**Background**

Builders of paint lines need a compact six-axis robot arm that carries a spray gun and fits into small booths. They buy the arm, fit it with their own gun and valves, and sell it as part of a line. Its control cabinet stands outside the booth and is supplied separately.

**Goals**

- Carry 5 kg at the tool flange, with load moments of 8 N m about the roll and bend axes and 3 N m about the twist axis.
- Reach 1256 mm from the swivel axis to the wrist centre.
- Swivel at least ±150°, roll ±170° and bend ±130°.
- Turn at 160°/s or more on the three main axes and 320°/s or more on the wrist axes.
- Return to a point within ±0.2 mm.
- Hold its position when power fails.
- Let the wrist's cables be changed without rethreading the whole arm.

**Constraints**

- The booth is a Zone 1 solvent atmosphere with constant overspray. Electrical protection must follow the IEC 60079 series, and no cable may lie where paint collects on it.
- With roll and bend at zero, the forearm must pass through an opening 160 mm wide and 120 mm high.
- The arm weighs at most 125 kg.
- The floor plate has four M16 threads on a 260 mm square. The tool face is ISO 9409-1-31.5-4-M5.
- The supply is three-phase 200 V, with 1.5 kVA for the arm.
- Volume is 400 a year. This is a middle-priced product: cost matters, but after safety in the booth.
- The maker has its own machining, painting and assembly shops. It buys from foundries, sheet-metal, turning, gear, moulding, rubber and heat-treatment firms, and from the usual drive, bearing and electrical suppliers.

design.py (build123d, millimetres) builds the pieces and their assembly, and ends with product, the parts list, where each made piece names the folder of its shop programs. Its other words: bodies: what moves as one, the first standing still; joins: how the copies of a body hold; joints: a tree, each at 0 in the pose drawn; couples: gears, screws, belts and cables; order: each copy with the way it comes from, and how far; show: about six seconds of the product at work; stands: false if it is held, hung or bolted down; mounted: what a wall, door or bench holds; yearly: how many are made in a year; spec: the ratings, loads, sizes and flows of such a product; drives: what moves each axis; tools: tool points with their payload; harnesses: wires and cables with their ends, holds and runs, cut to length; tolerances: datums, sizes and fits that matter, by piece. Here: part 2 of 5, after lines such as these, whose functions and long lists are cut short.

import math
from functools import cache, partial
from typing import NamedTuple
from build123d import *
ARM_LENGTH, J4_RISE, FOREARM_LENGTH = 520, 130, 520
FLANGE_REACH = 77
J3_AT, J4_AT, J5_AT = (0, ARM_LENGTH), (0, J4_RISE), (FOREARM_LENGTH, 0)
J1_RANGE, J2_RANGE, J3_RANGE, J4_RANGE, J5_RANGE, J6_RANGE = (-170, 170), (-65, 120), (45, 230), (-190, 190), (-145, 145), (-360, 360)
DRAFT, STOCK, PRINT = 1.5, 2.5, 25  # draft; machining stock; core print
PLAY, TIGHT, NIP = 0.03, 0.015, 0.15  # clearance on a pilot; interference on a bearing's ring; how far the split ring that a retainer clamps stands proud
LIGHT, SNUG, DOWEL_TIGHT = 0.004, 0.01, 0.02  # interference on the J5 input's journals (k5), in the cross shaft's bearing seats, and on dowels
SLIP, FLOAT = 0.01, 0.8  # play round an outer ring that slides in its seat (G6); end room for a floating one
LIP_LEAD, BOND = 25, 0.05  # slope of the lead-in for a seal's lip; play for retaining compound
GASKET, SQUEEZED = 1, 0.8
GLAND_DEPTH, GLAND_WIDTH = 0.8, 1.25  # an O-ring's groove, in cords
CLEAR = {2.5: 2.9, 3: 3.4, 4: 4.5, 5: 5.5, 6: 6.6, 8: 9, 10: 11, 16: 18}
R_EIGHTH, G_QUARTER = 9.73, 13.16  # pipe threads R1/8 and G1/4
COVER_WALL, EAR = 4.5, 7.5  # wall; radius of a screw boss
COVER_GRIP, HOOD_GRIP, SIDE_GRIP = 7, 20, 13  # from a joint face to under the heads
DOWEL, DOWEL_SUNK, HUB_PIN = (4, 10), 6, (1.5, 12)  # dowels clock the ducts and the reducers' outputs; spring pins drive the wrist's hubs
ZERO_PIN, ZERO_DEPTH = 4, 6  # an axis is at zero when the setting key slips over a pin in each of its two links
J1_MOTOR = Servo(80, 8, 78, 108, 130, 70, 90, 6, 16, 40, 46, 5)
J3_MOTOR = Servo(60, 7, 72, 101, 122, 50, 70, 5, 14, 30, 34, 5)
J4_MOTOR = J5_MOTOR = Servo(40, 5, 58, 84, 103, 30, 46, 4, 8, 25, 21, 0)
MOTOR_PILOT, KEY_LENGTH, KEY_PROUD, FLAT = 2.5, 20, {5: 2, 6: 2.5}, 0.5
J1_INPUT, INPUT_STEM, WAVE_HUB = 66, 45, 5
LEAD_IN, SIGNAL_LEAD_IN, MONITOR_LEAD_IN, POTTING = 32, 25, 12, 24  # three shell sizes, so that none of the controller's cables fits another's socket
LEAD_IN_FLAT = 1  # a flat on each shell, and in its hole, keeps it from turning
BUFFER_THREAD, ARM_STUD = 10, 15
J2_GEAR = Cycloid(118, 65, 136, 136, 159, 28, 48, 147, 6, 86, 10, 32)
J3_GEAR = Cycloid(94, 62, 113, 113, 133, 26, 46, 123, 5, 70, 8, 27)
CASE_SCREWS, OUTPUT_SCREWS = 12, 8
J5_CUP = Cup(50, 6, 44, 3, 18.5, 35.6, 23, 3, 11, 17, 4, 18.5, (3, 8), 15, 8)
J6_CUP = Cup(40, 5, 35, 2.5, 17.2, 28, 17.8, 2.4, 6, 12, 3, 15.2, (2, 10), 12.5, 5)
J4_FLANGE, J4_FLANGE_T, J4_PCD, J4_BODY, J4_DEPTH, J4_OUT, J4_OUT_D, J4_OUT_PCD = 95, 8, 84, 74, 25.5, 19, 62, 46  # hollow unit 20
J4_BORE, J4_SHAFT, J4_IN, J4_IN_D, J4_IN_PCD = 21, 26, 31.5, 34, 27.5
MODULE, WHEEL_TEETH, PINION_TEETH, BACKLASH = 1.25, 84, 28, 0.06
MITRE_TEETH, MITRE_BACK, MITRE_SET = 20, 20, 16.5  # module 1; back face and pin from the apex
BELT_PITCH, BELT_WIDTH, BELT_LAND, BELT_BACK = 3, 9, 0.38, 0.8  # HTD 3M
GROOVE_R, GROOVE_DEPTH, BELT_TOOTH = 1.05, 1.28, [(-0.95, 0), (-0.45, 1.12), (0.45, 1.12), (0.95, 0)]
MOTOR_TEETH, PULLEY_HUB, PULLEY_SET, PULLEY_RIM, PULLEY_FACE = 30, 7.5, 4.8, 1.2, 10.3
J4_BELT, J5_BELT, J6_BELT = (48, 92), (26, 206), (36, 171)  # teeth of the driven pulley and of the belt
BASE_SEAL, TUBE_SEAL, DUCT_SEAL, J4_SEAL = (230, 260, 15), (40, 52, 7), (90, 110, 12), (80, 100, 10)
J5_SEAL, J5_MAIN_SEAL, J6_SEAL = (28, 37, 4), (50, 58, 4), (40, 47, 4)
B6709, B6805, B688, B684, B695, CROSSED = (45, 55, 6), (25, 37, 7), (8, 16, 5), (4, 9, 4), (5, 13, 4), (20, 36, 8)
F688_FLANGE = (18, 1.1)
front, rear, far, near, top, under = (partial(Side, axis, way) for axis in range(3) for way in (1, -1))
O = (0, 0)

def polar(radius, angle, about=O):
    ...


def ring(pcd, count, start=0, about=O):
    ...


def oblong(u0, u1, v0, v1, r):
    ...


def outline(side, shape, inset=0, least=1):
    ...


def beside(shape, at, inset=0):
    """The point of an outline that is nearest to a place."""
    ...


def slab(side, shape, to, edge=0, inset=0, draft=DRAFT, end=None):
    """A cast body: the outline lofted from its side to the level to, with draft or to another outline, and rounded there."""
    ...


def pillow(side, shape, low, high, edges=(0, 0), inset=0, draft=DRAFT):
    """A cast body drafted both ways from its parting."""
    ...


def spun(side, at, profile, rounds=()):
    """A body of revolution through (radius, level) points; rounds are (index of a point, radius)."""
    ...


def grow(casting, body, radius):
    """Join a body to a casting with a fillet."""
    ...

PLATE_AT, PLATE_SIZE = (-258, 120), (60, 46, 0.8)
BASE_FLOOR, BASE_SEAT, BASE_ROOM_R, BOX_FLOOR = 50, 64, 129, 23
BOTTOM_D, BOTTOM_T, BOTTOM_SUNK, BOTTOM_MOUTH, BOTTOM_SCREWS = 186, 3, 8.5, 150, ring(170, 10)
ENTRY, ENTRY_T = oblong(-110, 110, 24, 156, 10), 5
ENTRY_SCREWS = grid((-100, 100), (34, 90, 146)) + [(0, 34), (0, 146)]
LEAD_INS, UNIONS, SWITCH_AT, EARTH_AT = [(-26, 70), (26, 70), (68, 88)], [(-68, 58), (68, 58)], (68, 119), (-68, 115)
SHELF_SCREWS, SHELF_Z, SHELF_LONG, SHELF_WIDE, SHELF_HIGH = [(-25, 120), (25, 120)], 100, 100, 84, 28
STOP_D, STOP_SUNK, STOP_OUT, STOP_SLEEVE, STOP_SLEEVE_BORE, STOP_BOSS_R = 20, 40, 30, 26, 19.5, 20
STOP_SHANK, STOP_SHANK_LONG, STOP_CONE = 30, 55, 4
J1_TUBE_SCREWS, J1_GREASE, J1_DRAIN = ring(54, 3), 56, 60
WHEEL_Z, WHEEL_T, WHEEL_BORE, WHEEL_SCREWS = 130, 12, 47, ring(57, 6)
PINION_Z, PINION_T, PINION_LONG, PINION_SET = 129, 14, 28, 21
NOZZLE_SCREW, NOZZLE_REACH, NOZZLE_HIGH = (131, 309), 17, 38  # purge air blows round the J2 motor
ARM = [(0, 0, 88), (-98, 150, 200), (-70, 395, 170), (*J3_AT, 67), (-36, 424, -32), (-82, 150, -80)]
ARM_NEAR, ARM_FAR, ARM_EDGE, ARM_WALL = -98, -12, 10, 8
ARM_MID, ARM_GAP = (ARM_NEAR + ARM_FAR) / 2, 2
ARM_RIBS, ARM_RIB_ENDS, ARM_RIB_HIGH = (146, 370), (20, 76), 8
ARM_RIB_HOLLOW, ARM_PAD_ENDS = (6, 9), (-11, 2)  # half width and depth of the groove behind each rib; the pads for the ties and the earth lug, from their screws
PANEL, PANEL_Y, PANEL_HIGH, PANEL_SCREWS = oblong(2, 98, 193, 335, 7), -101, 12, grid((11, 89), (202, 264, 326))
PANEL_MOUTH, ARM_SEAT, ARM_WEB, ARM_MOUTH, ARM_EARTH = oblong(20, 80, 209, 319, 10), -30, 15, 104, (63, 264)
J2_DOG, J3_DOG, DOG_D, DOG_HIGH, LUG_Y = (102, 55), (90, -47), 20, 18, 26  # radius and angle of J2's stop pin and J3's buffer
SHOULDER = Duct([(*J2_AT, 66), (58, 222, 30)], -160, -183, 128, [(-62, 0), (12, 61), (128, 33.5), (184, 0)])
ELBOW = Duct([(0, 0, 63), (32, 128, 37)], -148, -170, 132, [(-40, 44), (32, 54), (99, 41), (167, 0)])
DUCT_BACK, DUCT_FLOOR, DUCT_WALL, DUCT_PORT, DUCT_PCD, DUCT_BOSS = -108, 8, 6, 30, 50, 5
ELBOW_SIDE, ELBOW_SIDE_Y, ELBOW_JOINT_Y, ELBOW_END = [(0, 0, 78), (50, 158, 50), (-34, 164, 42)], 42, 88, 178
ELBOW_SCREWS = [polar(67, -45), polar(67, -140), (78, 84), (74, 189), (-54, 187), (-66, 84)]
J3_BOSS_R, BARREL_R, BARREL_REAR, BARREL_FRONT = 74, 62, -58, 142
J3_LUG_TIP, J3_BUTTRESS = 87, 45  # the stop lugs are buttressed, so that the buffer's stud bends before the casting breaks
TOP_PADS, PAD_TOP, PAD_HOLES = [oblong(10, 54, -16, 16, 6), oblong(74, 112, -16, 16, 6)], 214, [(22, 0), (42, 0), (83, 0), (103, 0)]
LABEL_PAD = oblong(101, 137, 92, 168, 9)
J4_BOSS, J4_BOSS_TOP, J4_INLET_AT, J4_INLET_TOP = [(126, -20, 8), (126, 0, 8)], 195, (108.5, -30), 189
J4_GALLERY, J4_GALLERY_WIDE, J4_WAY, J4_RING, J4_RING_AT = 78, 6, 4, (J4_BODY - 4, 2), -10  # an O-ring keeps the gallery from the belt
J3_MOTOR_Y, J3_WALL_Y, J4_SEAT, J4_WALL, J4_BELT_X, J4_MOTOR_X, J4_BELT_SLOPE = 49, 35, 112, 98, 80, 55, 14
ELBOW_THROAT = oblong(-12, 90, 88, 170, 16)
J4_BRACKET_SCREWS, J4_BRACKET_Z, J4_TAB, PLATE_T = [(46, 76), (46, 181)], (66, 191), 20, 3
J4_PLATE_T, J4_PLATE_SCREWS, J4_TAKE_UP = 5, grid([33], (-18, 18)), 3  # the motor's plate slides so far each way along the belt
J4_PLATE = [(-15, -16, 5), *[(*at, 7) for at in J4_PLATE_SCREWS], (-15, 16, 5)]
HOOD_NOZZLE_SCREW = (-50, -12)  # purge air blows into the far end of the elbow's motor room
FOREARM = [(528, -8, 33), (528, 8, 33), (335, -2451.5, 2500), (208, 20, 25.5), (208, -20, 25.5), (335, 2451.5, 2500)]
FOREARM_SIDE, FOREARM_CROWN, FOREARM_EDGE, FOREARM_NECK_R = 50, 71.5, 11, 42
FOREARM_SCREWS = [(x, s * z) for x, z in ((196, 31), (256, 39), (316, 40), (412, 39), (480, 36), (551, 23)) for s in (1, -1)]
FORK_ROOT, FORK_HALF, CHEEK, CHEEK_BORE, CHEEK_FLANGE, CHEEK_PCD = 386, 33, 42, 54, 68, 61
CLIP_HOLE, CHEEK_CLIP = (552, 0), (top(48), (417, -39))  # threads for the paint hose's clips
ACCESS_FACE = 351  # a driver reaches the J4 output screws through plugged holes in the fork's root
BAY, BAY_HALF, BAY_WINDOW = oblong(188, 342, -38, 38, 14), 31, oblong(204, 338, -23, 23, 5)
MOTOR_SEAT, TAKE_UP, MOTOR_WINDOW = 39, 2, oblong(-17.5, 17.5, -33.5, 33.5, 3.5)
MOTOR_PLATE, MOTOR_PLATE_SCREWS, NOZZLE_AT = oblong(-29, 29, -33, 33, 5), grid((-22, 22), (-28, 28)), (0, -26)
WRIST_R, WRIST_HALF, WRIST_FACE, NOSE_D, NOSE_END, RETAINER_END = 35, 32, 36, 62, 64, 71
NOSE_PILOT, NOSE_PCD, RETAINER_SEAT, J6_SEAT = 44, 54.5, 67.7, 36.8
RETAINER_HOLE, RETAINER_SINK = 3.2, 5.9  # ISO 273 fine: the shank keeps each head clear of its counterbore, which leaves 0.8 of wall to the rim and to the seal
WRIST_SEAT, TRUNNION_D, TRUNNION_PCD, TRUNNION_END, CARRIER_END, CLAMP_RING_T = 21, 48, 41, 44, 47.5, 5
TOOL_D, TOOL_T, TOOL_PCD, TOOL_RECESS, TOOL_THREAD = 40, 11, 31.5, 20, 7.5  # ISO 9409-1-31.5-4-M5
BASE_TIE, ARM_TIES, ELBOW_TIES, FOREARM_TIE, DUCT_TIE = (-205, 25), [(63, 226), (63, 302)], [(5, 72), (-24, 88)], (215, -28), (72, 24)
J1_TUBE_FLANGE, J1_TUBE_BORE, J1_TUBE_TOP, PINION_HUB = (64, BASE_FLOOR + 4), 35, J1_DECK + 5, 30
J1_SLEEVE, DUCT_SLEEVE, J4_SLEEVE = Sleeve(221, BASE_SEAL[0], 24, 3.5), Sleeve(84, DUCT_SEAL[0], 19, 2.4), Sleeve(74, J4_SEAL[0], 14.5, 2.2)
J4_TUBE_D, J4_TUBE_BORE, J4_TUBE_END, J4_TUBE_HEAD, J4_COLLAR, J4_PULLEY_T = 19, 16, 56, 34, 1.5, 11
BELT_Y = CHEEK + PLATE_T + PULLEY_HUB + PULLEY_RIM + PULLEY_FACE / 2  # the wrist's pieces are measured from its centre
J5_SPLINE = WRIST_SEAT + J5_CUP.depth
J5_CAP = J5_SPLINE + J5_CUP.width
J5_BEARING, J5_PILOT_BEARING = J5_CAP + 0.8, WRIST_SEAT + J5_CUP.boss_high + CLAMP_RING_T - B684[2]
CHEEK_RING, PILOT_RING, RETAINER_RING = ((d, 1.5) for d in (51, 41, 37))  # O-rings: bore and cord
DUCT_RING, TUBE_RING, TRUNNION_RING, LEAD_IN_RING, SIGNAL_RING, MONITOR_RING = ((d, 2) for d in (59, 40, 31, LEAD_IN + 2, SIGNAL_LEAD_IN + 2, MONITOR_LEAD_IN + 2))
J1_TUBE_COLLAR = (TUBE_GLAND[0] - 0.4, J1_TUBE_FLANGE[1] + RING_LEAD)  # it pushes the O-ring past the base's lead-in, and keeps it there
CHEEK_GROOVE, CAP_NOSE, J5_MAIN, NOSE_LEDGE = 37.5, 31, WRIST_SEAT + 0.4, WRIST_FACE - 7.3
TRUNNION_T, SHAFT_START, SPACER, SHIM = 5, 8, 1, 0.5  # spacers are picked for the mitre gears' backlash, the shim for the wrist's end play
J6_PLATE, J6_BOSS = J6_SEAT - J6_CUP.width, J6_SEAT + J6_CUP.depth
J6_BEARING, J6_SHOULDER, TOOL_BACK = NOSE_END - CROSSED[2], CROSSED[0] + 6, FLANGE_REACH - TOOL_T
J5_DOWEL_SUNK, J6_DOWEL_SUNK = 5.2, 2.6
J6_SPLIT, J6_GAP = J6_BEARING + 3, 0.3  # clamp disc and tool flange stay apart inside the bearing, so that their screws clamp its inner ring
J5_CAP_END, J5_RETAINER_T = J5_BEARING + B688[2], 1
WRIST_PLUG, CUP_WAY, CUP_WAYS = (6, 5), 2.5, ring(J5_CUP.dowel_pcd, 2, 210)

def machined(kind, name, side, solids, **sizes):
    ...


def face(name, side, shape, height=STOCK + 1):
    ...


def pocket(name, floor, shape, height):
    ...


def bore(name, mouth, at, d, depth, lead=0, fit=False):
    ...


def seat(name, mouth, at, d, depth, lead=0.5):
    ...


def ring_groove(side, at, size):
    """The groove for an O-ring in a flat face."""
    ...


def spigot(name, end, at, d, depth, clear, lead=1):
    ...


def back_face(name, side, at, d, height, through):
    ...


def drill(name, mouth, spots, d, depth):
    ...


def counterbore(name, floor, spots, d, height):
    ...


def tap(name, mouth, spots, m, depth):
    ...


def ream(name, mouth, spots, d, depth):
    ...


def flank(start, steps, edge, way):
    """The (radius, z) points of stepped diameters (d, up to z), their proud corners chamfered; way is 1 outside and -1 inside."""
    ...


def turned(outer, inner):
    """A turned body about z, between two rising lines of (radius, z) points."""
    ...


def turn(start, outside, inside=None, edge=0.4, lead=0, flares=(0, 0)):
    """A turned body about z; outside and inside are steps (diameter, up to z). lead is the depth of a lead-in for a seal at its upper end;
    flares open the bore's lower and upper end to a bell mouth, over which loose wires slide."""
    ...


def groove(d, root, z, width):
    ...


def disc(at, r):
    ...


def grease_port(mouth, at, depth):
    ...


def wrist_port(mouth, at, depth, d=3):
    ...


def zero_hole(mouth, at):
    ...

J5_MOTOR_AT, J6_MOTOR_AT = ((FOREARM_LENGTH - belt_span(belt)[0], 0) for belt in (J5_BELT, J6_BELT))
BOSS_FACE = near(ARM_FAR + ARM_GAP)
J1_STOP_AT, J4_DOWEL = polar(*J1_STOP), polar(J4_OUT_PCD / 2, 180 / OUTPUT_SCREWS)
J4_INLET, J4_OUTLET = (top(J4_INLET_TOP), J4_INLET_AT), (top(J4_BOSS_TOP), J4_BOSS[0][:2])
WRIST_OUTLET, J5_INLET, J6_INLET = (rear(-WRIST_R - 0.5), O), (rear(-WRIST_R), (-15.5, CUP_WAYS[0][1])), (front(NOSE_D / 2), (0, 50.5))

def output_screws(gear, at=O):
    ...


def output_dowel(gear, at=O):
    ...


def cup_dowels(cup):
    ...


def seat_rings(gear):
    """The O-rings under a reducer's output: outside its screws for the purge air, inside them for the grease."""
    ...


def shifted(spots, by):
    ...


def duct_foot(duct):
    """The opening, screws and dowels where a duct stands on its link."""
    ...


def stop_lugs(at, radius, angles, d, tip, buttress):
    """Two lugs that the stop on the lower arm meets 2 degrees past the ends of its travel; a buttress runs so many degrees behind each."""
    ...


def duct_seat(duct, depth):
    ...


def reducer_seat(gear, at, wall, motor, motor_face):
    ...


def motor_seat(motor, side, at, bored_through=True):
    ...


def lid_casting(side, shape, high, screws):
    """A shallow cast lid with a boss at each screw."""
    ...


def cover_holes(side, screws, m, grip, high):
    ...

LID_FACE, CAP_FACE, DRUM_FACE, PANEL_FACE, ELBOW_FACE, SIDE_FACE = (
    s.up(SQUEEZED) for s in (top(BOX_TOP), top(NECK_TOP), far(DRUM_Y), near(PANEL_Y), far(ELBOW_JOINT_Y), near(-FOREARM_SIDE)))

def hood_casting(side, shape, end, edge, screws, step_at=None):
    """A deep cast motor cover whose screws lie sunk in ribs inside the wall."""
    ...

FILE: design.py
# ---------------------------------------------------------------- cable ducts
DUCT_HUB_Y, DUCT_SEAL_Y = ARM_NEAR - ARM_GAP, ARM_NEAR + DUCT_SEAL[2] + 1
DUCT_END_Y = DUCT_HUB_Y + DUCT_SLEEVE.length


def duct_skin(duct):
    side, hub, floor = near(duct.face), duct.shape[0], DUCT_BACK - DUCT_FLOOR
    with BuildPart() as skin:
        add(pillow(side, duct.shape, duct.face - STOCK, DUCT_BACK + STOCK, (0, 6)))
        add(slab(near(floor), [hub], DUCT_HUB_Y + STOCK, 4, inset=2))
        add(slab(near(floor), disc(hub, DUCT_SLEEVE.bore / 2 + STOCK + 0.5), DUCT_END_Y + STOCK))
        add([pillow(side, disc(at, EAR), duct.face - STOCK, duct.face + 18, (0, 6)) for at in duct.spots(duct.ears)])
    return skin.part


def duct_room(duct):
    side, floor = near(duct.face), DUCT_BACK - DUCT_FLOOR
    with BuildPart() as room:
        add(pillow(side.up(STOCK), duct.shape, floor, duct.face - PRINT, (4, 0), inset=DUCT_WALL))
        add([pillow(side, disc(at, EAR + 1), floor + 1, duct.face - PRINT, draft=-DRAFT) for at in duct.spots(duct.ears)], mode=Mode.SUBTRACT)
        add(slab(near(floor + 1), disc(duct.spots([DUCT_TIE])[0], 10), floor - DUCT_BOSS - 1, 1, draft=3), mode=Mode.SUBTRACT)
        add(spun(side, duct.shape[0], [(0, floor - 1), (44, floor - 1), (37, floor + 6), (35.5, DUCT_END_Y + PRINT), (0, DUCT_END_Y + PRINT)], [(2, 8)]))
    return room.part


def duct_piece(duct):
    hub, floor, (port, screws, dowels) = duct.shape[0], near(DUCT_BACK - DUCT_FLOOR + 1), duct_foot(duct)
    with BuildPart() as part:
        add(duct_skin(duct))
        add(duct_room(duct), mode=Mode.SUBTRACT)
        face("cover face", near(duct.face), duct.shape)
        tap("cover screws", near(duct.face), duct.spots(duct.ears), 5, 11)
        counterbore("screw seats", floor, screws, 10, 8)
        counterbore("bracket seat", floor.up(DUCT_BOSS), duct.spots([DUCT_TIE])[:1], 24, 3)
        drill("foot screws", floor, screws, CLEAR[5], 11)
        bore("cable way", floor.up(1), port, DUCT_PORT, 12, 1.5)
        tap("cable bracket screw", floor.up(DUCT_BOSS), duct.spots([DUCT_TIE])[:1], 5, 7.5)
        face("end of the spigot", far(DUCT_END_Y), disc(hub, DUCT_SLEEVE.bore / 2))
        spigot("sleeve seat", far(DUCT_END_Y), hub, DUCT_SLEEVE.bore - BOND, DUCT_SLEEVE.length, 2 * hub[2] + 2)
        spigot("back", far(DUCT_HUB_Y), hub, 2 * hub[2] - 6, DUCT_HUB_Y - DUCT_BACK, 380)
        ream("dowel holes", far(DUCT_BACK), dowels, 4.02, 4.5)
    return part.part


def duct_cover_casting(duct):
    side = near(duct.face - SQUEEZED)
    with BuildPart() as cover:
        add(pillow(side, duct.shape, side.level + STOCK, side.level - 7, (0, 3)))
        grow(cover, slab(side.up(2), duct.shape, duct.crown, 11, inset=12, draft=10), 4)
        add([pillow(side, disc(at, EAR), side.level + STOCK, side.level - 11, (0, 1.5)) for at in duct.spots(duct.ears)])
        add(slab(side.up(-STOCK - 1), duct.shape, duct.crown + COVER_WALL, 7, inset=16, draft=10), mode=Mode.SUBTRACT)
    return cover.part


def duct_cover(duct):
    side = near(duct.face - SQUEEZED)
    with BuildPart() as cover:
        add(duct_cover_casting(duct))
        face("joint face", side.back(), duct.shape)
        cover_holes(side, duct.spots(duct.ears), 5, COVER_GRIP, 12)
    return cover.part


def make_shoulder_duct():
    return duct_piece(SHOULDER)


def make_elbow_duct():
    return duct_piece(ELBOW)


def make_shoulder_duct_cover():
    return duct_cover(SHOULDER)


def make_elbow_duct_cover():
    return duct_cover(ELBOW)


# ---------------------------------------------------------------- lower arm
ARM_HUBS = ((O, J2_GEAR), (J3_AT, J3_GEAR))
J2_STOP_AT, J3_STOP_AT, ARM_STOP_SEAT = polar(*J2_DOG), polar(*J3_DOG, J3_AT), far(ARM_FAR - 1)
ARM_TIE_FACE = near(ARM_FAR - 18)
ARM_PORTS = [(under(1 - ARM[0][2]), (0, ARM_SEAT - 7)), (top(ARM_LENGTH + ARM[3][2] - 1), (0, ARM_SEAT - 7))]


@cache
def lower_arm_skin():
    with BuildPart() as skin:
        add(pillow(near(ARM_MID), ARM, ARM_NEAR, ARM_FAR, (ARM_EDGE, ARM_EDGE)))
        add(slab(near(ARM_NEAR + 12), PANEL, PANEL_Y - STOCK))
        for z in ARM_RIBS:
            grow(skin, slab(near(ARM_NEAR + 2), [(x, z, 10) for x in ARM_RIB_ENDS], ARM_NEAR - ARM_RIB_HIGH, 3, draft=12), 3)
        add([slab(far(ARM_FAR + 1), disc(at, gear.output / 2 - STOCK), ARM_SEAT + STOCK, 3) for at, gear in ARM_HUBS], mode=Mode.SUBTRACT)
        add([slab(far(ARM_FAR + 1), disc(at, gear.nose / 2 - 1), ARM_SEAT + 5 + STOCK, 3) for at, gear in ARM_HUBS], mode=Mode.SUBTRACT)
    return skin.part


@cache
def lower_arm_room():
    wall = near(ARM_NEAR + ARM_WALL)
    with BuildPart() as room:
        add(pillow(near(ARM_MID), ARM, ARM_NEAR + ARM_WALL, ARM_FAR - ARM_WALL, (4, 4), inset=ARM_WALL))
        add([slab(far(ARM_FAR), disc(at, gear.nose / 2 + 17), ARM_SEAT - ARM_WEB - STOCK, 4, draft=3) for at, gear in ARM_HUBS], mode=Mode.SUBTRACT)
        add([slab(near(ARM_NEAR), disc(at, 66), ARM_NEAR + 17, 3, draft=3) for at, _ in ARM_HUBS], mode=Mode.SUBTRACT)
        add(slab(far(ARM_FAR), [(*J2_STOP_AT, STOP_BOSS_R), (ARM[0][2], J2_STOP_AT[1], STOP_BOSS_R - 6)], ARM_FAR - STOP_SUNK - 11, 4, draft=2), mode=Mode.SUBTRACT)
        add(slab(far(ARM_FAR), disc(J3_STOP_AT, 14), ARM_FAR - 28, 4, draft=5), mode=Mode.SUBTRACT)
        add([slab(far(ARM_FAR), [(x + end, z, 8) for end in ARM_PAD_ENDS], ARM_TIE_FACE.level - 2, 2, draft=3) for x, z in ARM_TIES + [ARM_EARTH]], mode=Mode.SUBTRACT)
        add([slab(wall.up(-1), [(x, z, ARM_RIB_HOLLOW[0]) for x in ARM_RIB_ENDS], wall.up(ARM_RIB_HOLLOW[1]).level, 2, draft=14) for z in ARM_RIBS])
        add([slab(near(ARM_NEAR), disc(at, EAR + 1), PANEL_Y + 16, 3, draft=3) for at in PANEL_SCREWS], mode=Mode.SUBTRACT)
        add([slab(near(ARM_MID - 10), disc(at, ARM_MOUTH / 2 - 2), ARM_NEAR - PRINT) for at, _ in ARM_HUBS])
        add(slab(near(ARM_MID - 10), PANEL_MOUTH, PANEL_Y - PRINT))
    return room.part


def make_lower_arm():
    with BuildPart() as arm:
        add(lower_arm_skin())
        add(lower_arm_room(), mode=Mode.SUBTRACT)
        face("panel face", near(PANEL_Y), PANEL)
        tap("panel screws", near(PANEL_Y), PANEL_SCREWS, 5, 11)
        for at, gear in ARM_HUBS:
            seat("seal bore", near(ARM_NEAR), at, DUCT_SEAL[1], DUCT_SEAL[2] + 1, 1)
            bore("mouth and face under the screws", near(DUCT_SEAL_Y), at, ARM_MOUTH, ARM_SEAT - ARM_WEB - DUCT_SEAL_Y)
            bore("room for the reducer's case", far(ARM_FAR), at, gear.nose + 3, ARM_FAR - ARM_SEAT - 5)
            seat("reducer seat", far(ARM_SEAT + 5), at, gear.output, 5)
            bore("grease room", far(ARM_SEAT), at, gear.out_pcd - 26, 10)
            for size in seat_rings(gear):
                ring_groove(far(ARM_SEAT), at, size)
            drill("output screws", far(ARM_SEAT), output_screws(gear, at), CLEAR[gear.out_screw], ARM_WEB + 1)
            ream("output dowel", far(ARM_SEAT), [output_dowel(gear, at)], DOWEL[0], DOWEL_SUNK)
        for x, z in ARM_TIES + [ARM_EARTH]:
            pocket("seat for a bracket or the earth lug", ARM_TIE_FACE, oblong(x - 19, x + 10, z - 10, z + 10, 7.5), 3)
        tap("bracket and earth screws", ARM_TIE_FACE, ARM_TIES + [ARM_EARTH], 5, 10)
        counterbore("stop pin seat", ARM_STOP_SEAT, [J2_STOP_AT], STOP_SLEEVE + 2, 2)
        ream("stop pin", ARM_STOP_SEAT, [J2_STOP_AT], STOP_D, STOP_SUNK)
        counterbore("buffer seat", ARM_STOP_SEAT, [J3_STOP_AT], DOG_D + 2, 2)
        tap("buffer stud", ARM_STOP_SEAT, [J3_STOP_AT], BUFFER_THREAD, ARM_STUD + 2.5)
        zero_hole(front(ARM[0][2]), (ARM_SEAT, 0))
        zero_hole(rear(-ARM[3][2]), (ARM_SEAT, ARM_LENGTH))
        for (side, at), depth in zip(ARM_PORTS, (59, 47)):
            tap("grease port R1/8", side.up(1), [at], R_EIGHTH, 11)
            drill("grease way", side, [at], 5, depth)
    return arm.part


@cache
def arm_panel_casting():
    return lid_casting(PANEL_FACE, PANEL, PANEL_HIGH, PANEL_SCREWS)


def make_arm_panel():
    with BuildPart() as panel:
        add(arm_panel_casting())
        face("joint face", PANEL_FACE.back(), PANEL)
        cover_holes(PANEL_FACE, PANEL_SCREWS, 5, COVER_GRIP, PANEL_HIGH)
    return panel.part


# ---------------------------------------------------------------- elbow
J3_PORT = (front(J3_BOSS_R + 6), (J3_WALL_Y - 4, 0))


@cache
def elbow_housing_skin():
    with BuildPart() as skin:
        add(spun(front(0), J4_AT, [(0, BARREL_REAR), (BARREL_R, BARREL_REAR), (BARREL_R, BARREL_FRONT + STOCK), (0, BARREL_FRONT + STOCK)], [(1, 40), (2, 7)]))
        grow(skin, slab(near(-20), ELBOW.shape[1:], DUCT_BACK - STOCK, inset=-1, draft=1), 10)
        for pad in TOP_PADS:
            grow(skin, slab(top(J4_RISE + 52), pad, PAD_TOP + STOCK, 4, draft=3), 4)
        grow(skin, slab(near(-35), LABEL_PAD, -BARREL_R - 4, 2, draft=8), 2)
        add(slab(top(J4_RISE + 50), J4_BOSS, J4_BOSS_TOP, 2, draft=3))
        add(slab(top(J4_RISE + 44), disc(J4_INLET_AT, 9), J4_INLET_TOP, 2, draft=3))
        grow(skin, pillow(far(ELBOW_JOINT_Y), ELBOW_SIDE, ELBOW_SIDE_Y, ELBOW_JOINT_Y + STOCK, (12, 0)), 6)
        add(slab(far(ELBOW_SIDE_Y + 14), ELBOW_THROAT, 5, 8, inset=-7))
        add(slab(far(ELBOW_SIDE_Y + 16), disc(O, J3_BOSS_R + 1), BOSS_FACE.level, 3, draft=1))
        for lug in stop_lugs(O, J3_DOG[0] - 2, [J3_DOG[1] + 90 - a for a in J3_RANGE], DOG_D, J3_LUG_TIP, J3_BUTTRESS):
            grow(skin, pillow(far(LUG_Y / 2), lug, BOSS_FACE.level + 1, LUG_Y, (3, 6)), 4)
        add([slab(far(ELBOW_SIDE_Y + 5), disc(at, EAR + 1), J3_MOTOR_Y - 18, 3) for at in J4_BRACKET_SCREWS + ELBOW_TIES])
        add(slab(front(60), disc(J3_PORT[1], 12), J3_PORT[0].level + 2, 3, draft=5))
    return skin.part


@cache
def elbow_housing_room():
    inner, pilot, mouth = BARREL_R - 7, J4_BODY / 2 - STOCK, J4_FLANGE / 2 + 1 - STOCK
    with BuildPart() as room:
        add(pillow(far(ELBOW_JOINT_Y), ELBOW_SIDE, J3_MOTOR_Y + 2, ELBOW_JOINT_Y + 10, (5, 0), inset=6.7))
        add([slab(far(ELBOW_SIDE_Y), disc(at, EAR + 2), ELBOW_JOINT_Y + 12) for at in ELBOW_SCREWS], mode=Mode.SUBTRACT)
        add(spun(front(0), J4_AT, [(0, BARREL_REAR + 7), (inner, BARREL_REAR + 7), (inner, J4_WALL), (pilot, J4_WALL), (pilot, J4_SEAT + STOCK), (mouth, J4_SEAT + STOCK),
                                   (mouth, BARREL_FRONT + 10), (0, BARREL_FRONT + 10)], [(1, 33), (2, 4)]))
        add(slab(far(J3_MOTOR_Y + 12), ELBOW_THROAT, 12, 4))
        add(slab(far(J3_MOTOR_Y + 12), disc((-12, J4_RISE), 31), 30, 4))
        add(slab(near(-30), disc(ELBOW.shape[1], DUCT_PORT / 2 - STOCK), DUCT_BACK - 10, draft=0))
        add(slab(near(-30), ELBOW.shape[1:], DUCT_BACK + 17, 8, inset=7))
        add(slab(BOSS_FACE.up(10), disc(O, J3_GEAR.flange / 2 + 1 - STOCK), ARM_SEAT + J3_GEAR.seat - STOCK, 3))
        add(slab(BOSS_FACE, disc(O, J3_GEAR.pilot / 2 - STOCK), J3_WALL_Y - STOCK, 3))
    return room.part


def make_elbow_housing():
    floor = far(J3_MOTOR_Y)
    with BuildPart() as housing:
        add(elbow_housing_skin())
        add(elbow_housing_room(), mode=Mode.SUBTRACT)
        face("cover face", far(ELBOW_JOINT_Y), ELBOW_SIDE)
        tap("cover screws", far(ELBOW_JOINT_Y), ELBOW_SCREWS, 5, 12)
        pocket("motor face", floor, disc(O, 45), 3)
        pocket("bracket face", floor, oblong(32, 63.5, J4_BRACKET_Z[0] - 5, J4_BRACKET_Z[1] + 4, 6), 6)
        counterbore("cable bracket seats", floor, ELBOW_TIES, 30, 3)
        pocket("nozzle bracket seat", floor, shifted(oblong(-9, 14, -11, NOZZLE_REACH + 2, 6), HOOD_NOZZLE_SCREW), 3)
        motor_seat(J3_MOTOR, floor, O)
        tap("motor bracket screws", floor, J4_BRACKET_SCREWS, 5, 10.5)
        tap("cable bracket screws", floor, ELBOW_TIES, 5, 7.5)
        tap("nozzle bracket screw", floor, [HOOD_NOZZLE_SCREW], 5, 8.5)
        reducer_seat(J3_GEAR, O, J3_WALL_Y, J3_MOTOR, J3_MOTOR_Y)
        face("duct face", near(DUCT_BACK), ELBOW.shape[1:])
        duct_seat(ELBOW, 18)
        face("front of the barrel", front(BARREL_FRONT), disc(J4_AT, BARREL_R))
        seat("seal bore", front(BARREL_FRONT), J4_AT, J4_SEAL[1], J4_SEAL[2], 1)
        bore("J4 reducer seat", front(BARREL_FRONT - J4_SEAL[2]), J4_AT, J4_FLANGE + 1, BARREL_FRONT - J4_SEAL[2] - J4_SEAT)
        bore("grease gallery", front(J4_SEAT), J4_AT, J4_GALLERY, J4_GALLERY_WIDE)
        seat("J4 reducer pilot", front(J4_SEAT - J4_GALLERY_WIDE), J4_AT, J4_BODY, J4_SEAT - J4_GALLERY_WIDE - J4_WALL + 1, 1)
        tap("J4 reducer screws", front(J4_SEAT), ring(J4_PCD, CASE_SCREWS, 0, J4_AT), 3, 8.8)
        for pad in TOP_PADS:
            face("valve pad", top(PAD_TOP), pad)
        tap("holes for the paint valves", top(PAD_TOP), PAD_HOLES, 6, 12)
        grease_port(*J3_PORT, 26)
        for (mouth, at), d, depth in ((J4_INLET, J4_WAY, 37), (J4_OUTLET, 8, 25)):
            tap("J4 grease port R1/8", mouth, [at], R_EIGHTH, 10)
            drill("grease way", mouth, [at], d, depth)
        zero_hole(top(J4_BOSS_TOP), J4_BOSS[1][:2])
        zero_hole(rear(-J3_BOSS_R - 1), (J3_WALL_Y - 13, 0))
    return housing.part


@cache
def elbow_motor_cover_casting():
    return hood_casting(ELBOW_FACE, ELBOW_SIDE, ELBOW_END, 16, ELBOW_SCREWS)


def make_elbow_motor_cover():
    with BuildPart() as cover:
        add(elbow_motor_cover_casting())
        face("joint face", ELBOW_FACE.back(), ELBOW_SIDE)
        cover_holes(ELBOW_FACE, ELBOW_SCREWS, 5, HOOD_GRIP, ELBOW_END - ELBOW_JOINT_Y)
    return cover.part


# ---------------------------------------------------------------- forearm and wrist
FOREARM_ROOT, FOREARM_WEB = J4_SEAT + J4_OUT, 14
CHEEKS, MOTOR_SUNK = ((near(-CHEEK), J5_MOTOR_AT), (far(CHEEK), J6_MOTOR_AT)), CHEEK - MOTOR_SEAT


@cache
def forearm_skin():
    end, r, collar = FOREARM_ROOT - 2 - STOCK, FOREARM_NECK_R, J4_SEAL[1] / 2 + 4
    neck = [(0, end), (r - 2.5, end), (r - 2.5, BARREL_FRONT - 1), (collar, BARREL_FRONT), (collar, BARREL_FRONT + 7), (r, BARREL_FRONT + 9), (r, 172), (r + 2.5, 205), (r, 225), (0, 225)]
    with BuildPart() as skin:
        add(pillow(near(0), FOREARM, -FOREARM_SIDE - STOCK, FOREARM_SIDE + STOCK, inset=-0.5))
        add(spun(front(0), O, neck, [(4, 3), (5, 6), (6, 60)]))
    return skin.part

@cache
def forearm_room():
    web, out = FOREARM_ROOT + FOREARM_WEB + 2, FOREARM_SIDE + 10
    with BuildPart() as room:
        for way in (1, -1):
            add(slab(near(way * out), FOREARM, way * (CHEEK + 2), 3, inset=6.5))
        add([slab(near(-out), disc(at, 6), out, draft=0) for at in FOREARM_SCREWS], mode=Mode.SUBTRACT)
        add(pillow(near(0), BAY, -BAY_HALF, BAY_HALF, (4, 4)))
        add(slab(near(-FOREARM_SIDE), BAY_WINDOW, FOREARM_SIDE, draft=0))
        add([slab(near(-FOREARM_SIDE), shifted(MOTOR_WINDOW, at), FOREARM_SIDE, 2, inset=STOCK, draft=0) for _, at in CHEEKS])
        add(spun(front(0), O, [(0, FOREARM_ROOT - PRINT), (14, FOREARM_ROOT - PRINT + 1), (14, web), (33, web), (33, 210), (0, 210)], [(3, 3)]))
        add(slab(top(-70), [(FORK_ROOT, 0, FORK_HALF + 1), (FOREARM_LENGTH + 50, 0, FORK_HALF + 1)], 70, draft=0))
        add(slab(rear(FORK_ROOT), disc(O, FORK_HALF), ACCESS_FACE, 3, draft=0))
    return room.part


def make_forearm():
    through = FOREARM_SIDE - BAY_HALF + STOCK
    with BuildPart() as forearm:
        add(forearm_skin())
        add(forearm_room(), mode=Mode.SUBTRACT)
        for cheek, motor in CHEEKS:
            joint = cheek.up(FOREARM_SIDE - CHEEK)
            face("cover face", joint, FOREARM)
            tap("cover screws", joint, FOREARM_SCREWS, 4, 8.5)
            pocket("motor plate seat", cheek.up(-MOTOR_SUNK), shifted(oblong(-33, 33, -34, 34, 5.5), motor), FOREARM_SIDE - MOTOR_SEAT)
            for _, at in CHEEKS:
                pocket("motor window", joint.up(-through), shifted(MOTOR_WINDOW, at), through)
            bore("carrier seat", joint, J5_AT, CHEEK_FLANGE + 0.4, FOREARM_SIDE - CHEEK)
            tap("motor plate screws", cheek.up(-MOTOR_SUNK), shifted(MOTOR_PLATE_SCREWS, motor), 4, 10)
            tap("carrier screws", cheek, ring(CHEEK_PCD, 6, 0, J5_AT), 3, 5.5)
        bore("J5 bore, roughed", far(CHEEK), J5_AT, CHEEK_BORE - 0.4, CHEEK - FORK_HALF, 0.7)
        seat("J5 bores, in line", near(-CHEEK), J5_AT, CHEEK_BORE, 2 * CHEEK)
        pocket("cable bracket seat", near(-CHEEK), shifted(oblong(-9, 9, -9.5, 12, 5.5), FOREARM_TIE), 4)
        tap("cable bracket screw", near(-CHEEK), [FOREARM_TIE], 5, 13)
        end = rear(FOREARM_ROOT - 2)
        face("end of the neck", end, disc(O, FOREARM_NECK_R))
        spigot("sleeve seat", end, O, J4_SLEEVE.bore - BOND, J4_SLEEVE.length, 112)
        seat("pilot on the J4 output", end, O, J4_OUT_D, 2)
        bore("recess for the cable tube's collar", rear(FOREARM_ROOT), O, J4_TUBE_HEAD + 4, J4_COLLAR)
        seat("cable tube bore", rear(FOREARM_ROOT + J4_COLLAR), O, J4_TUBE_HEAD, FOREARM_WEB + 3 - J4_COLLAR, 0.4)
        back_face("face under the screws", rear(FOREARM_ROOT + FOREARM_WEB), O, 56, 3, J4_TUBE_HEAD)
        drill("output screws", rear(FOREARM_ROOT), ring(J4_OUT_PCD, OUTPUT_SCREWS), CLEAR[4], FOREARM_WEB + 3)
        ream("output dowel", rear(FOREARM_ROOT), [J4_DOWEL], DOWEL[0], DOWEL_SUNK)
        tap("access holes R1/8", front(ACCESS_FACE), ring(J4_OUT_PCD, OUTPUT_SCREWS), R_EIGHTH, 12)
        tap("thread for a paint hose clip", CHEEK_CLIP[0], CHEEK_CLIP[1:], 4, 8)
        zero_hole(top(FOREARM_NECK_R + 1.5), (BARREL_FRONT + 43, 0))
        zero_hole(top(FOREARM_NECK_R), (FOREARM_LENGTH, CHEEK - ZERO_PIN))
    return forearm.part


@cache
def forearm_cover_casting():
    with BuildPart() as cover:
        add(pillow(SIDE_FACE, FOREARM, SIDE_FACE.level + STOCK, -FOREARM_CROWN, (0, FOREARM_EDGE), inset=1))
        with BuildPart(mode=Mode.SUBTRACT):
            add(slab(SIDE_FACE.up(-STOCK - 1), FOREARM, 3.5 - FOREARM_CROWN, FOREARM_EDGE - 4, inset=6))
            add([slab(near(-FOREARM_CROWN), [(*at, 7), (*beside(FOREARM, at), 9)], SIDE_FACE.level + 5, draft=2) for at in FOREARM_SCREWS], mode=Mode.SUBTRACT)
            add(slab(near(-FOREARM_CROWN), disc(CLIP_HOLE, 5), 12 - FOREARM_CROWN, 2, draft=2), mode=Mode.SUBTRACT)
    return cover.part


def make_forearm_cover():
    with BuildPart() as cover:
        add(forearm_cover_casting())
        face("joint face", SIDE_FACE.back(), FOREARM)
        pocket("room for the J5 encoder's socket", SIDE_FACE.back(7), shifted(MOTOR_WINDOW, J5_MOTOR_AT), 7)
        cover_holes(SIDE_FACE, FOREARM_SCREWS, 4, SIDE_GRIP, FOREARM_CROWN - FOREARM_SIDE)
        tap("thread for a paint hose clip", near(-FOREARM_CROWN), [CLIP_HOLE], 4, 7)
        for x, z in FOREARM_SCREWS[-2:]:
            pocket("open seat at the tip", SIDE_FACE.up(SIDE_GRIP - SQUEEZED), [(x, z, 4.2), (*polar(6, math.copysign(35, z), (x, z)), 4.2)], 10)
    return cover.part


@cache
def wrist_body_skin():
    with BuildPart() as skin:
        add(pillow(near(0), disc(O, WRIST_R + 0.5), -WRIST_HALF - STOCK, WRIST_HALF + STOCK, (4, 4)))
        add(spun(front(0), O, [O, (NOSE_D / 2, 0), (NOSE_D / 2, WRIST_FACE + 5), (0, WRIST_FACE + 5)]))
        add(pillow(near(0), oblong(-50, WRIST_FACE + STOCK, -50, 50, 5), -40, 40), mode=Mode.INTERSECT)
    return skin.part


@cache
def wrist_body_room():
    with BuildPart() as room:
        add([slab(side(way * (WRIST_HALF + 10)), disc(O, TRUNNION_D / 2 - STOCK), way * (WRIST_SEAT + STOCK), 2) for side, way in ((near, -1), (far, 1))])
        add(slab(far(WRIST_HALF), disc(O, 13.5), -10.5, 3))
        add(slab(front(WRIST_FACE + 12), disc(O, 9), 2, 4, draft=0))
    return room.part


def make_wrist_body():
    with BuildPart() as body:
        add(wrist_body_skin())
        add(wrist_body_room(), mode=Mode.SUBTRACT)
        face("reducer side", near(-WRIST_HALF), disc(O, WRIST_R))
        seat("seal bore", near(-WRIST_HALF), O, *J5_MAIN_SEAL[1:])
        seat("bearing bore", near(J5_MAIN_SEAL[2] - WRIST_HALF), O, B6709[1] - TIGHT, WRIST_HALF - J5_MAIN_SEAL[2] - J5_MAIN, 0.3)
        bore("flexspline seat", near(-J5_MAIN), O, B6709[1] - 4, J5_MAIN - WRIST_SEAT)
        seat("clamp ring pilot", near(-WRIST_SEAT), O, J5_CUP.bore, 4)
        tap("flexspline screws", near(-WRIST_SEAT), ring(J5_CUP.boss_pcd, 6), J5_CUP.boss_screw, 12)
        ream("flexspline dowels", near(-WRIST_SEAT), cup_dowels(J5_CUP), J5_CUP.dowel[0] - DOWEL_TIGHT, J5_DOWEL_SUNK)
        drill("grease way into the J5 cup", near(-WRIST_SEAT), CUP_WAYS[:1], CUP_WAY, WRIST_SEAT + J5_INLET[1][0] + 1)
        drill("grease way from the J5 teeth", near(-WRIST_SEAT), [(J5_CUP.teeth / 2, 0)], 5, 12)
        face("trunnion side", far(WRIST_HALF), disc(O, WRIST_R))
        seat("trunnion seat", far(WRIST_HALF), O, TRUNNION_D, WRIST_HALF - WRIST_SEAT)
        tap("trunnion screws", far(WRIST_SEAT), ring(TRUNNION_PCD, 4, 45), 3, 6)
        ring_groove(far(WRIST_SEAT), O, TRUNNION_RING)
        face("nose face", front(WRIST_FACE), disc(O, NOSE_D / 2))
        seat("nose pilot", front(WRIST_FACE), O, NOSE_PILOT, WRIST_FACE - NOSE_LEDGE)
        bore("room for the bearing plate", front(NOSE_LEDGE), O, J6_CUP.od + 0.6, 3.9)
        counterbore("room for the driven mitre", front(3), [O], 23, 22)
        tap("nose screws", front(WRIST_FACE), ring(NOSE_PCD, 4, 45), 3, 9.2)
        wrist_port(*J5_INLET, WRIST_R + CUP_WAYS[0][0])
        wrist_port(*WRIST_OUTLET, 25, 4.5)
        zero_hole(top(WRIST_R + 0.5), (0, 8))
    return body.part


# ---------------------------------------------------------------- gears, pulleys and other turned pieces
def involute(teeth, module, thinner):
    """One flank of a 20 degree tooth as (radius, degrees from the tooth's middle), from its root to its tip."""
    pitch, pressure = teeth * module / 2, math.radians(20)
    base, root, tip = pitch * math.cos(pressure), pitch - 1.25 * module, pitch + module
    half = (math.pi * module / 2 - thinner) / (2 * pitch) + math.tan(pressure) - pressure
    radii = [root] * (root < base) + [max(base, root) + (tip - max(base, root)) * k / 4 for k in range(5)]
    return [(r, math.degrees(half - math.tan(a := math.acos(min(1, base / r))) + a)) for r in radii]


def gear_teeth(teeth, width):
    side = involute(teeth, MODULE, BACKLASH)
    left, right = [polar(r, a) for r, a in side], [polar(r, 360 / teeth - a) for r, a in side]
    with BuildSketch(mode=Mode.PRIVATE) as gap:
        with BuildLine():
            Polyline(*left[-5::-1], *right[:-4])
            Spline(*left[-5:])
            Spline(*right[-5:])
            Polyline(left[-1], polar(side[-1][0] + 1, 180 / teeth), right[-1])
        make_face()
    cutter = Solid.extrude(gap.face(), (0, 0, width))
    machined("hob", "teeth", top(width), [Rot(0, 0, 360 * k / teeth) * cutter for k in range(teeth)], teeth=teeth, width=width)


def pulley_d(teeth):
    return round(teeth * BELT_PITCH / math.pi - 2 * BELT_LAND, 2)


def belt_grooves(teeth, end, width):
    root = pulley_d(teeth) / 2 - GROOVE_DEPTH + GROOVE_R
    cutter = slab(top(end), [(root, 0, GROOVE_R), (root + 2, 0, GROOVE_R)], end - width, draft=0)
    machined("belt grooves", "HTD 3M grooves", top(end), [Rot(0, 0, 360 * k / teeth) * cutter for k in range(teeth)], teeth=teeth, root=root, depth=width)


def flat(d, z, length):
    side = front(d / 2 - FLAT)
    machined("flat", "flat for the set screw", side, Pos(side.level, -d, z - length / 2) * Solid.make_box(d, 2 * d, length), d=d, z=z, length=length)


def pin_holes(d, *levels):
    drill("spring pin holes", front(d / 2), [(0, z) for z in levels], HUB_PIN[0], d + 0.5)


def keyway(motor, start, end):
    out = motor.shaft / 2 + KEY_PROUD[motor.key] + 0.3
    machined("keyway", "keyway DIN 6885", top(end), Pos(0, -motor.key / 2, start) * Solid.make_box(out, motor.key, end - start), w=motor.key, out=out, start=start, end=end)


def make_j1_centre_gear():
    with BuildPart() as gear:
        turn(0, [(MODULE * (WHEEL_TEETH + 2), WHEEL_T)], [(WHEEL_BORE, WHEEL_T)])
        drill("screw holes", top(WHEEL_T), WHEEL_SCREWS, CLEAR[4], WHEEL_T + 1)
        gear_teeth(WHEEL_TEETH, WHEEL_T)
    return gear.part


def make_j1_pinion():
    with BuildPart() as pinion:
        turn(0, [(MODULE * (PINION_TEETH + 2), PINION_T), (PINION_HUB, PINION_LONG)], [(J1_MOTOR.shaft, PINION_LONG)])
        keyway(J1_MOTOR, 0, PINION_LONG)
        tap("set screw", front(PINION_HUB / 2), [(0, PINION_SET)], 5, 9)
        gear_teeth(PINION_TEETH, PINION_T)
    return pinion.part


def make_j1_cable_tube():
    with BuildPart() as tube:
        turn(BASE_FLOOR, [J1_TUBE_FLANGE, J1_TUBE_COLLAR, (TUBE_SEAL[0], J1_TUBE_TOP)], [(J1_TUBE_BORE, J1_TUBE_TOP)], 0.6, lead=1.4, flares=(2.5, 0))
        drill("screw holes", under(BASE_FLOOR), J1_TUBE_SCREWS, CLEAR[4], 5)
    return tube.part


def make_j1_stop_pin():
    r, low = (STOP_SHANK - BOND) / 2, -STOP_CONE - STOP_SHANK_LONG
    with BuildPart() as pin:
        turned(flank(low, [(2 * r, -STOP_CONE)], 1, 1) + [(STOP_SLEEVE / 2, -STOP_CONE), (STOP_D / 2, 0), (STOP_D / 2, STOP_OUT - 1), (STOP_D / 2 - 1, STOP_OUT)], [(0, low), (0, STOP_OUT)])
    return pin.part


def make_stop_pin():
    with BuildPart() as pin:
        turn(-STOP_SUNK, [(STOP_D + 0.05, STOP_OUT)], edge=1)
    return pin.part


def make_stop_sleeve():
    with BuildPart() as sleeve:
        with BuildSketch():
            Circle(STOP_SLEEVE / 2)
            Circle(STOP_SLEEVE_BORE / 2, mode=Mode.SUBTRACT)
        extrude(amount=STOP_OUT)
    return sleeve.part


def seal_sleeve(size):
    with BuildPart() as sleeve:
        turn(0, [(size.track, size.length)], [(size.bore, size.length)], 0.3, size.lead)
    return sleeve.part


def make_j1_seal_sleeve():
    return seal_sleeve(J1_SLEEVE)


def make_duct_seal_sleeve():
    return seal_sleeve(DUCT_SLEEVE)


def make_j4_seal_sleeve():
    return seal_sleeve(J4_SLEEVE)


def make_j4_pulley():
    with BuildPart() as pulley:
        turn(-J4_PULLEY_T / 2, [(pulley_d(J4_BELT[0]), J4_PULLEY_T / 2)], [(J4_BORE, J4_SEAT - J4_IN - J4_BELT_X), (J4_IN_D, J4_PULLEY_T / 2)])
        drill("screw holes", top(J4_SEAT - J4_IN - J4_BELT_X), ring(J4_IN_PCD, 6), CLEAR[3], 7)
        belt_grooves(J4_BELT[0], J4_PULLEY_T / 2, J4_PULLEY_T)
    return pulley.part


def make_j4_cable_tube():
    """Its collar is shut in between the forearm and the reducer's output."""
    web = FOREARM_ROOT + FOREARM_WEB
    with BuildPart() as tube:
        turn(J4_TUBE_END, [(J4_TUBE_D, FOREARM_ROOT), (J4_TUBE_HEAD + 3.5, FOREARM_ROOT + J4_COLLAR), (J4_TUBE_HEAD + 0.08, web)], [(J4_TUBE_BORE, web)], 0.5, flares=(0, 6))
    return tube.part


def cheek_plug(start, nose, inside):
    """What the two pieces in the forearm's cheeks share: pilot, O-ring groove and flange."""
    turn(start, [*nose, (CHEEK_BORE - PLAY, CHEEK), (CHEEK_FLANGE, CARRIER_END)], inside)
    groove(CHEEK_BORE, CHEEK_BORE - 2 * GLAND_DEPTH * CHEEK_RING[1], CHEEK_GROOVE - 1, 2)
    drill("flange holes", top(CARRIER_END), ring(CHEEK_PCD, 6), CLEAR[3], CARRIER_END - CHEEK + 1)


def make_j5_carrier():
    with BuildPart() as carrier:
        cheek_plug(J5_MAIN, [(B6709[0], J5_MAIN + B6709[2]), (B6709[0] + 3, J5_MAIN + B6709[2] + 0.3), (J5_MAIN_SEAL[0], FORK_HALF)],
                   [(J5_CUP.teeth + 2, J5_SPLINE), (J5_CUP.od, CARRIER_END)])
        tap("circular spline screws", top(J5_SPLINE), ring(J5_CUP.pcd, 6), 3, 6)
    return carrier.part


def make_j5_bearing_cap():
    with BuildPart() as cap:
        cheek_plug(CAP_NOSE, [(TRUNNION_D - 3, FORK_HALF)], [(B6805[1] - TIGHT, TRUNNION_END), (B6805[1] - 3, CARRIER_END)])
    return cap.part


def make_j5_input_cap():
    with BuildPart() as cap:
        turn(J5_CAP, [(J5_CUP.od - PLAY, J5_CAP_END)],
             [(J5_CUP.teeth + 2, J5_BEARING), (B688[1], J5_CAP_END - F688_FLANGE[1]), (F688_FLANGE[0] + 0.5, J5_CAP_END)], 0.2)
        drill("screw holes", top(J5_CAP_END), ring(J5_CUP.pcd, 6), CLEAR[3], J5_CAP_END - J5_CAP + 1)
    return cap.part


def make_j5_bearing_retainer():
    return blank(disc(O, J5_CUP.od / 2), J5_RETAINER_T, [([O], B688[1] - 1), (ring(J5_CUP.pcd, 6), CLEAR[3])])


def make_j5_clamp_ring():
    end = J5_PILOT_BEARING + B684[2]
    with BuildPart() as clamp:
        turn(WRIST_SEAT - 3.5, [(J5_CUP.bore - PLAY, end - CLAMP_RING_T), (J5_CUP.boss + 1.5, end)], [(B684[1] - 1, J5_PILOT_BEARING - FLOAT), (B684[1] + SLIP, end)], 0.3)
        drill("screw holes", top(end), ring(J5_CUP.boss_pcd, 6), CLEAR[J5_CUP.boss_screw], CLAMP_RING_T + 0.5)
        drill("grease ways", top(end), ring(J5_CUP.dowel_pcd, 6, 30), CUP_WAY, CLAMP_RING_T + 0.5)  # one lies over the inlet, however the ring is put on
    return clamp.part


def make_j5_pulley_shaft():
    neck, end = J5_PILOT_BEARING + B684[2], BELT_Y + PULLEY_FACE / 2
    with BuildPart() as shaft:
        turn(J5_PILOT_BEARING, [(B684[0] + LIGHT, neck), (B684[0] + 1.4, neck + 1), (B688[0] + LIGHT, J5_CAP_END), (10, end - PULLEY_FACE), (pulley_d(J5_BELT[0]), end)], edge=0.3)
        pin_holes(J5_CUP.shaft, J5_SPLINE - WAVE_HUB / 2)
        belt_grooves(J5_BELT[0], end, PULLEY_FACE)
    return shaft.part


def make_wrist_trunnion():
    with BuildPart() as trunnion:
        turn(WRIST_SEAT, [(TRUNNION_D - PLAY, WRIST_SEAT + TRUNNION_T), (J5_SEAL[0], TRUNNION_END - B6805[2] - SHIM), (B6805[0], TRUNNION_END)],
             [(B688[1] - SNUG, WRIST_SEAT + B688[2]), (B688[1] - 2, TRUNNION_END - B688[2]), (B688[1] - SNUG, TRUNNION_END)])
        drill("screw holes", under(WRIST_SEAT), ring(TRUNNION_PCD, 4, 45), CLEAR[3], TRUNNION_T + 1)
    return trunnion.part


def make_j6_cross_shaft():
    with BuildPart() as shaft:
        turn(SHAFT_START, [(B688[0], TRUNNION_END + 21)])
        pin_holes(B688[0], MITRE_SET)
        flat(B688[0], TRUNNION_END + SPACER + PULLEY_SET, 5)
    return shaft.part


def make_j6_input_shaft():
    with BuildPart() as shaft:
        turn(SHAFT_START, [(J6_CUP.shaft, J6_SEAT + WAVE_HUB + 1.2)], edge=0.3)
        pin_holes(J6_CUP.shaft, MITRE_SET, J6_SEAT + WAVE_HUB / 2)
    return shaft.part


def make_j6_bearing_plate():
    start, end = MITRE_BACK + SPACER, J6_PLATE - 0.8
    with BuildPart() as plate:
        turn(start, [(B695[1] + 5, J6_PLATE - 4), (J6_CUP.od - PLAY, J6_PLATE)],
             [(B695[1] - TIGHT, start + B695[2]), (B695[1] - 2, end - B695[2]), (B695[1] - TIGHT, end), (J6_CUP.teeth + 1, J6_PLATE)], 0.3)
        drill("screw holes", top(J6_PLATE), ring(J6_CUP.pcd, 6), CLEAR[2.5], 5)
        drill("grease ways", top(end), ring(B695[1] + 11, 3, 90), CLEAR[2.5], 4)
    return plate.part


def make_wrist_nose():
    end = NOSE_END - NIP
    with BuildPart() as nose:
        turn(NOSE_LEDGE + GLAND_DEPTH * PILOT_RING[1], [(NOSE_PILOT - PLAY, WRIST_FACE), (NOSE_D, end)],
             [(J6_CUP.od, J6_SEAT), (J6_CUP.teeth + 2, J6_BEARING), (CROSSED[1], NOSE_END - GLAND_DEPTH * RETAINER_RING[1]), (RETAINER_RING[0] + 2 * RETAINER_RING[1], end)])
        tap("circular spline screws", under(J6_SEAT), ring(J6_CUP.pcd, 6), 2.5, 8)
        drill("holes for the nose screws", top(end), ring(NOSE_PCD, 4, 45), CLEAR[3], end - WRIST_FACE + 0.5)
        tap("retainer screws", top(end), ring(NOSE_PCD, 4), 3, 7)
        wrist_port(*J6_INLET, 17.5)
    return nose.part


def make_j6_bearing_retainer():
    with BuildPart() as retainer:
        turn(NOSE_END, [(NOSE_D, RETAINER_END)], [(J6_SHOULDER + 3, TOOL_BACK - 0.4), (TOOL_D + 3, RETAINER_END - J6_SEAL[2]), (J6_SEAL[1], RETAINER_END)], 0.3)
        drill("screw holes", top(RETAINER_END), ring(NOSE_PCD, 8), RETAINER_HOLE, RETAINER_END - NOSE_END + 0.5)
        counterbore("screw seats", top(RETAINER_SEAT), ring(NOSE_PCD, 8), RETAINER_SINK, RETAINER_END - RETAINER_SEAT)
        ream("zero pin hole", top(RETAINER_END), [polar(NOSE_PCD / 2, 67.5)], ZERO_PIN, ZERO_PIN)
    return retainer.part


def make_j6_clamp_disc():
    with BuildPart() as clamp:
        turn(J6_BOSS - 2, [(J6_CUP.bore - PLAY, J6_BOSS), (J6_SHOULDER, J6_BEARING), (CROSSED[0] - PLAY, J6_SPLIT)], edge=0.3)
        drill("screw holes", top(J6_SPLIT), ring(J6_CUP.boss_pcd, 6), CLEAR[J6_CUP.boss_screw], J6_SPLIT - J6_BOSS + 0.3)
        ream("dowel holes", top(J6_SPLIT), cup_dowels(J6_CUP), J6_CUP.dowel[0] + 0.02, J6_SPLIT - J6_BOSS + 0.5)
    return clamp.part


def make_tool_flange():
    back = under(J6_SPLIT + J6_GAP)
    with BuildPart() as flange:  # ISO 9409-1-31.5-4-M5; the holes are blind, and the J6 seal runs on the rim behind the tool's register
        turn(back.level, [(CROSSED[0] + TIGHT, NOSE_END), (J6_SHOULDER, TOOL_BACK), (TOOL_D, FLANGE_REACH)], [(0, FLANGE_REACH - 6), (TOOL_RECESS, FLANGE_REACH)], 0.5)
        tap("flexspline screws", back, ring(J6_CUP.boss_pcd, 6), J6_CUP.boss_screw, 7.2)
        ream("flexspline dowels", back, cup_dowels(J6_CUP), J6_CUP.dowel[0], J6_DOWEL_SUNK)
        tap("tool screws", top(FLANGE_REACH), ring(TOOL_PCD, 4, 45), 5, TOOL_THREAD)
        ream("tool dowel", top(FLANGE_REACH), [polar(TOOL_PCD / 2, 90)], 5, TOOL_THREAD)
    return flange.part


# ---------------------------------------------------------------- sheet metal and gaskets
def blank(shape, t, holes=(), slots=()):
    """A laser-cut plate on z = 0: holes are (places, diameter), slots (places, length, width)."""
    with BuildPart() as plate:
        with BuildSketch():
            add(Face(outline(top(0), shape)))
            for spots, d in holes:
                with Locations(*spots):
                    Circle(d / 2, mode=Mode.SUBTRACT)
            for spots, length, width in slots:
                with Locations(*spots):
                    SlotOverall(length, width, mode=Mode.SUBTRACT)
        extrude(amount=t)
    return plate.part


def angle(t, foot, leg, y0, y1):
    """A plate bent square, with an inside radius of its thickness: the foot lies on z = 0 toward -x, the leg's back on x = 0."""
    with BuildPart() as bent:
        with BuildSketch(Plane.XZ.offset(-y1)) as section:
            Polygon((-foot, 0), O, (0, leg), (-t, leg), (-t, t), (-foot, t), align=None)
            fillet(section.vertices().sort_by_distance((0, 0, 0))[0], 2 * t)
            fillet(section.vertices().sort_by_distance((-t, t, 0))[0], t)
        extrude(amount=y1 - y0)
    return bent.part


def make_bottom_plate():
    return blank(disc(O, BOTTOM_D / 2), BOTTOM_T, [(BOTTOM_SCREWS, CLEAR[4])])


def make_entry_plate():
    inside = top(ENTRY_T)
    with BuildPart() as plate:
        add(blank(ENTRY, ENTRY_T, [(ENTRY_SCREWS, CLEAR[5])]))
        with BuildSketch():
            for (u, v), d in zip(LEAD_INS, (LEAD_IN + 0.5, SIGNAL_LEAD_IN + 0.5, MONITOR_LEAD_IN + 0.5)):
                with Locations((u, v)):
                    Circle(d / 2)
                with Locations((u, v + d / 2)):
                    Rectangle(d, 2 * LEAD_IN_FLAT, mode=Mode.SUBTRACT)
        extrude(amount=ENTRY_T, mode=Mode.SUBTRACT)
        tap("air ports G1/4", inside, UNIONS + [SWITCH_AT], G_QUARTER, ENTRY_T + 3)
        tap("shelf and earth screws", inside, SHELF_SCREWS + [EARTH_AT], 5, ENTRY_T + 2)
    return plate.part


def make_type_plate():
    long, high, t = PLATE_SIZE
    return blank(oblong(-long / 2, long / 2, -high / 2, high / 2, 2), t)


def make_wrist_motor_plate():
    with BuildPart() as plate:
        add(blank(MOTOR_PLATE, PLATE_T, [([O], J5_MOTOR.pilot + 0.2), (ring(J5_MOTOR.pcd, 4, 45), CLEAR[4])], [(MOTOR_PLATE_SCREWS, CLEAR[4] + 2 * TAKE_UP, CLEAR[4])]))
        tap("purge nozzle", top(PLATE_T), [NOZZLE_AT], 5, PLATE_T + 2)
    return plate.part


def make_j4_motor_plate():
    with BuildPart() as plate:
        add(blank(J4_PLATE, J4_PLATE_T, [([O], J4_MOTOR.pilot + 0.2)]))
        tap("motor and plate screws", top(J4_PLATE_T), ring(J4_MOTOR.pcd, 4, 45) + J4_PLATE_SCREWS, 4, J4_PLATE_T + 2)
    return plate.part
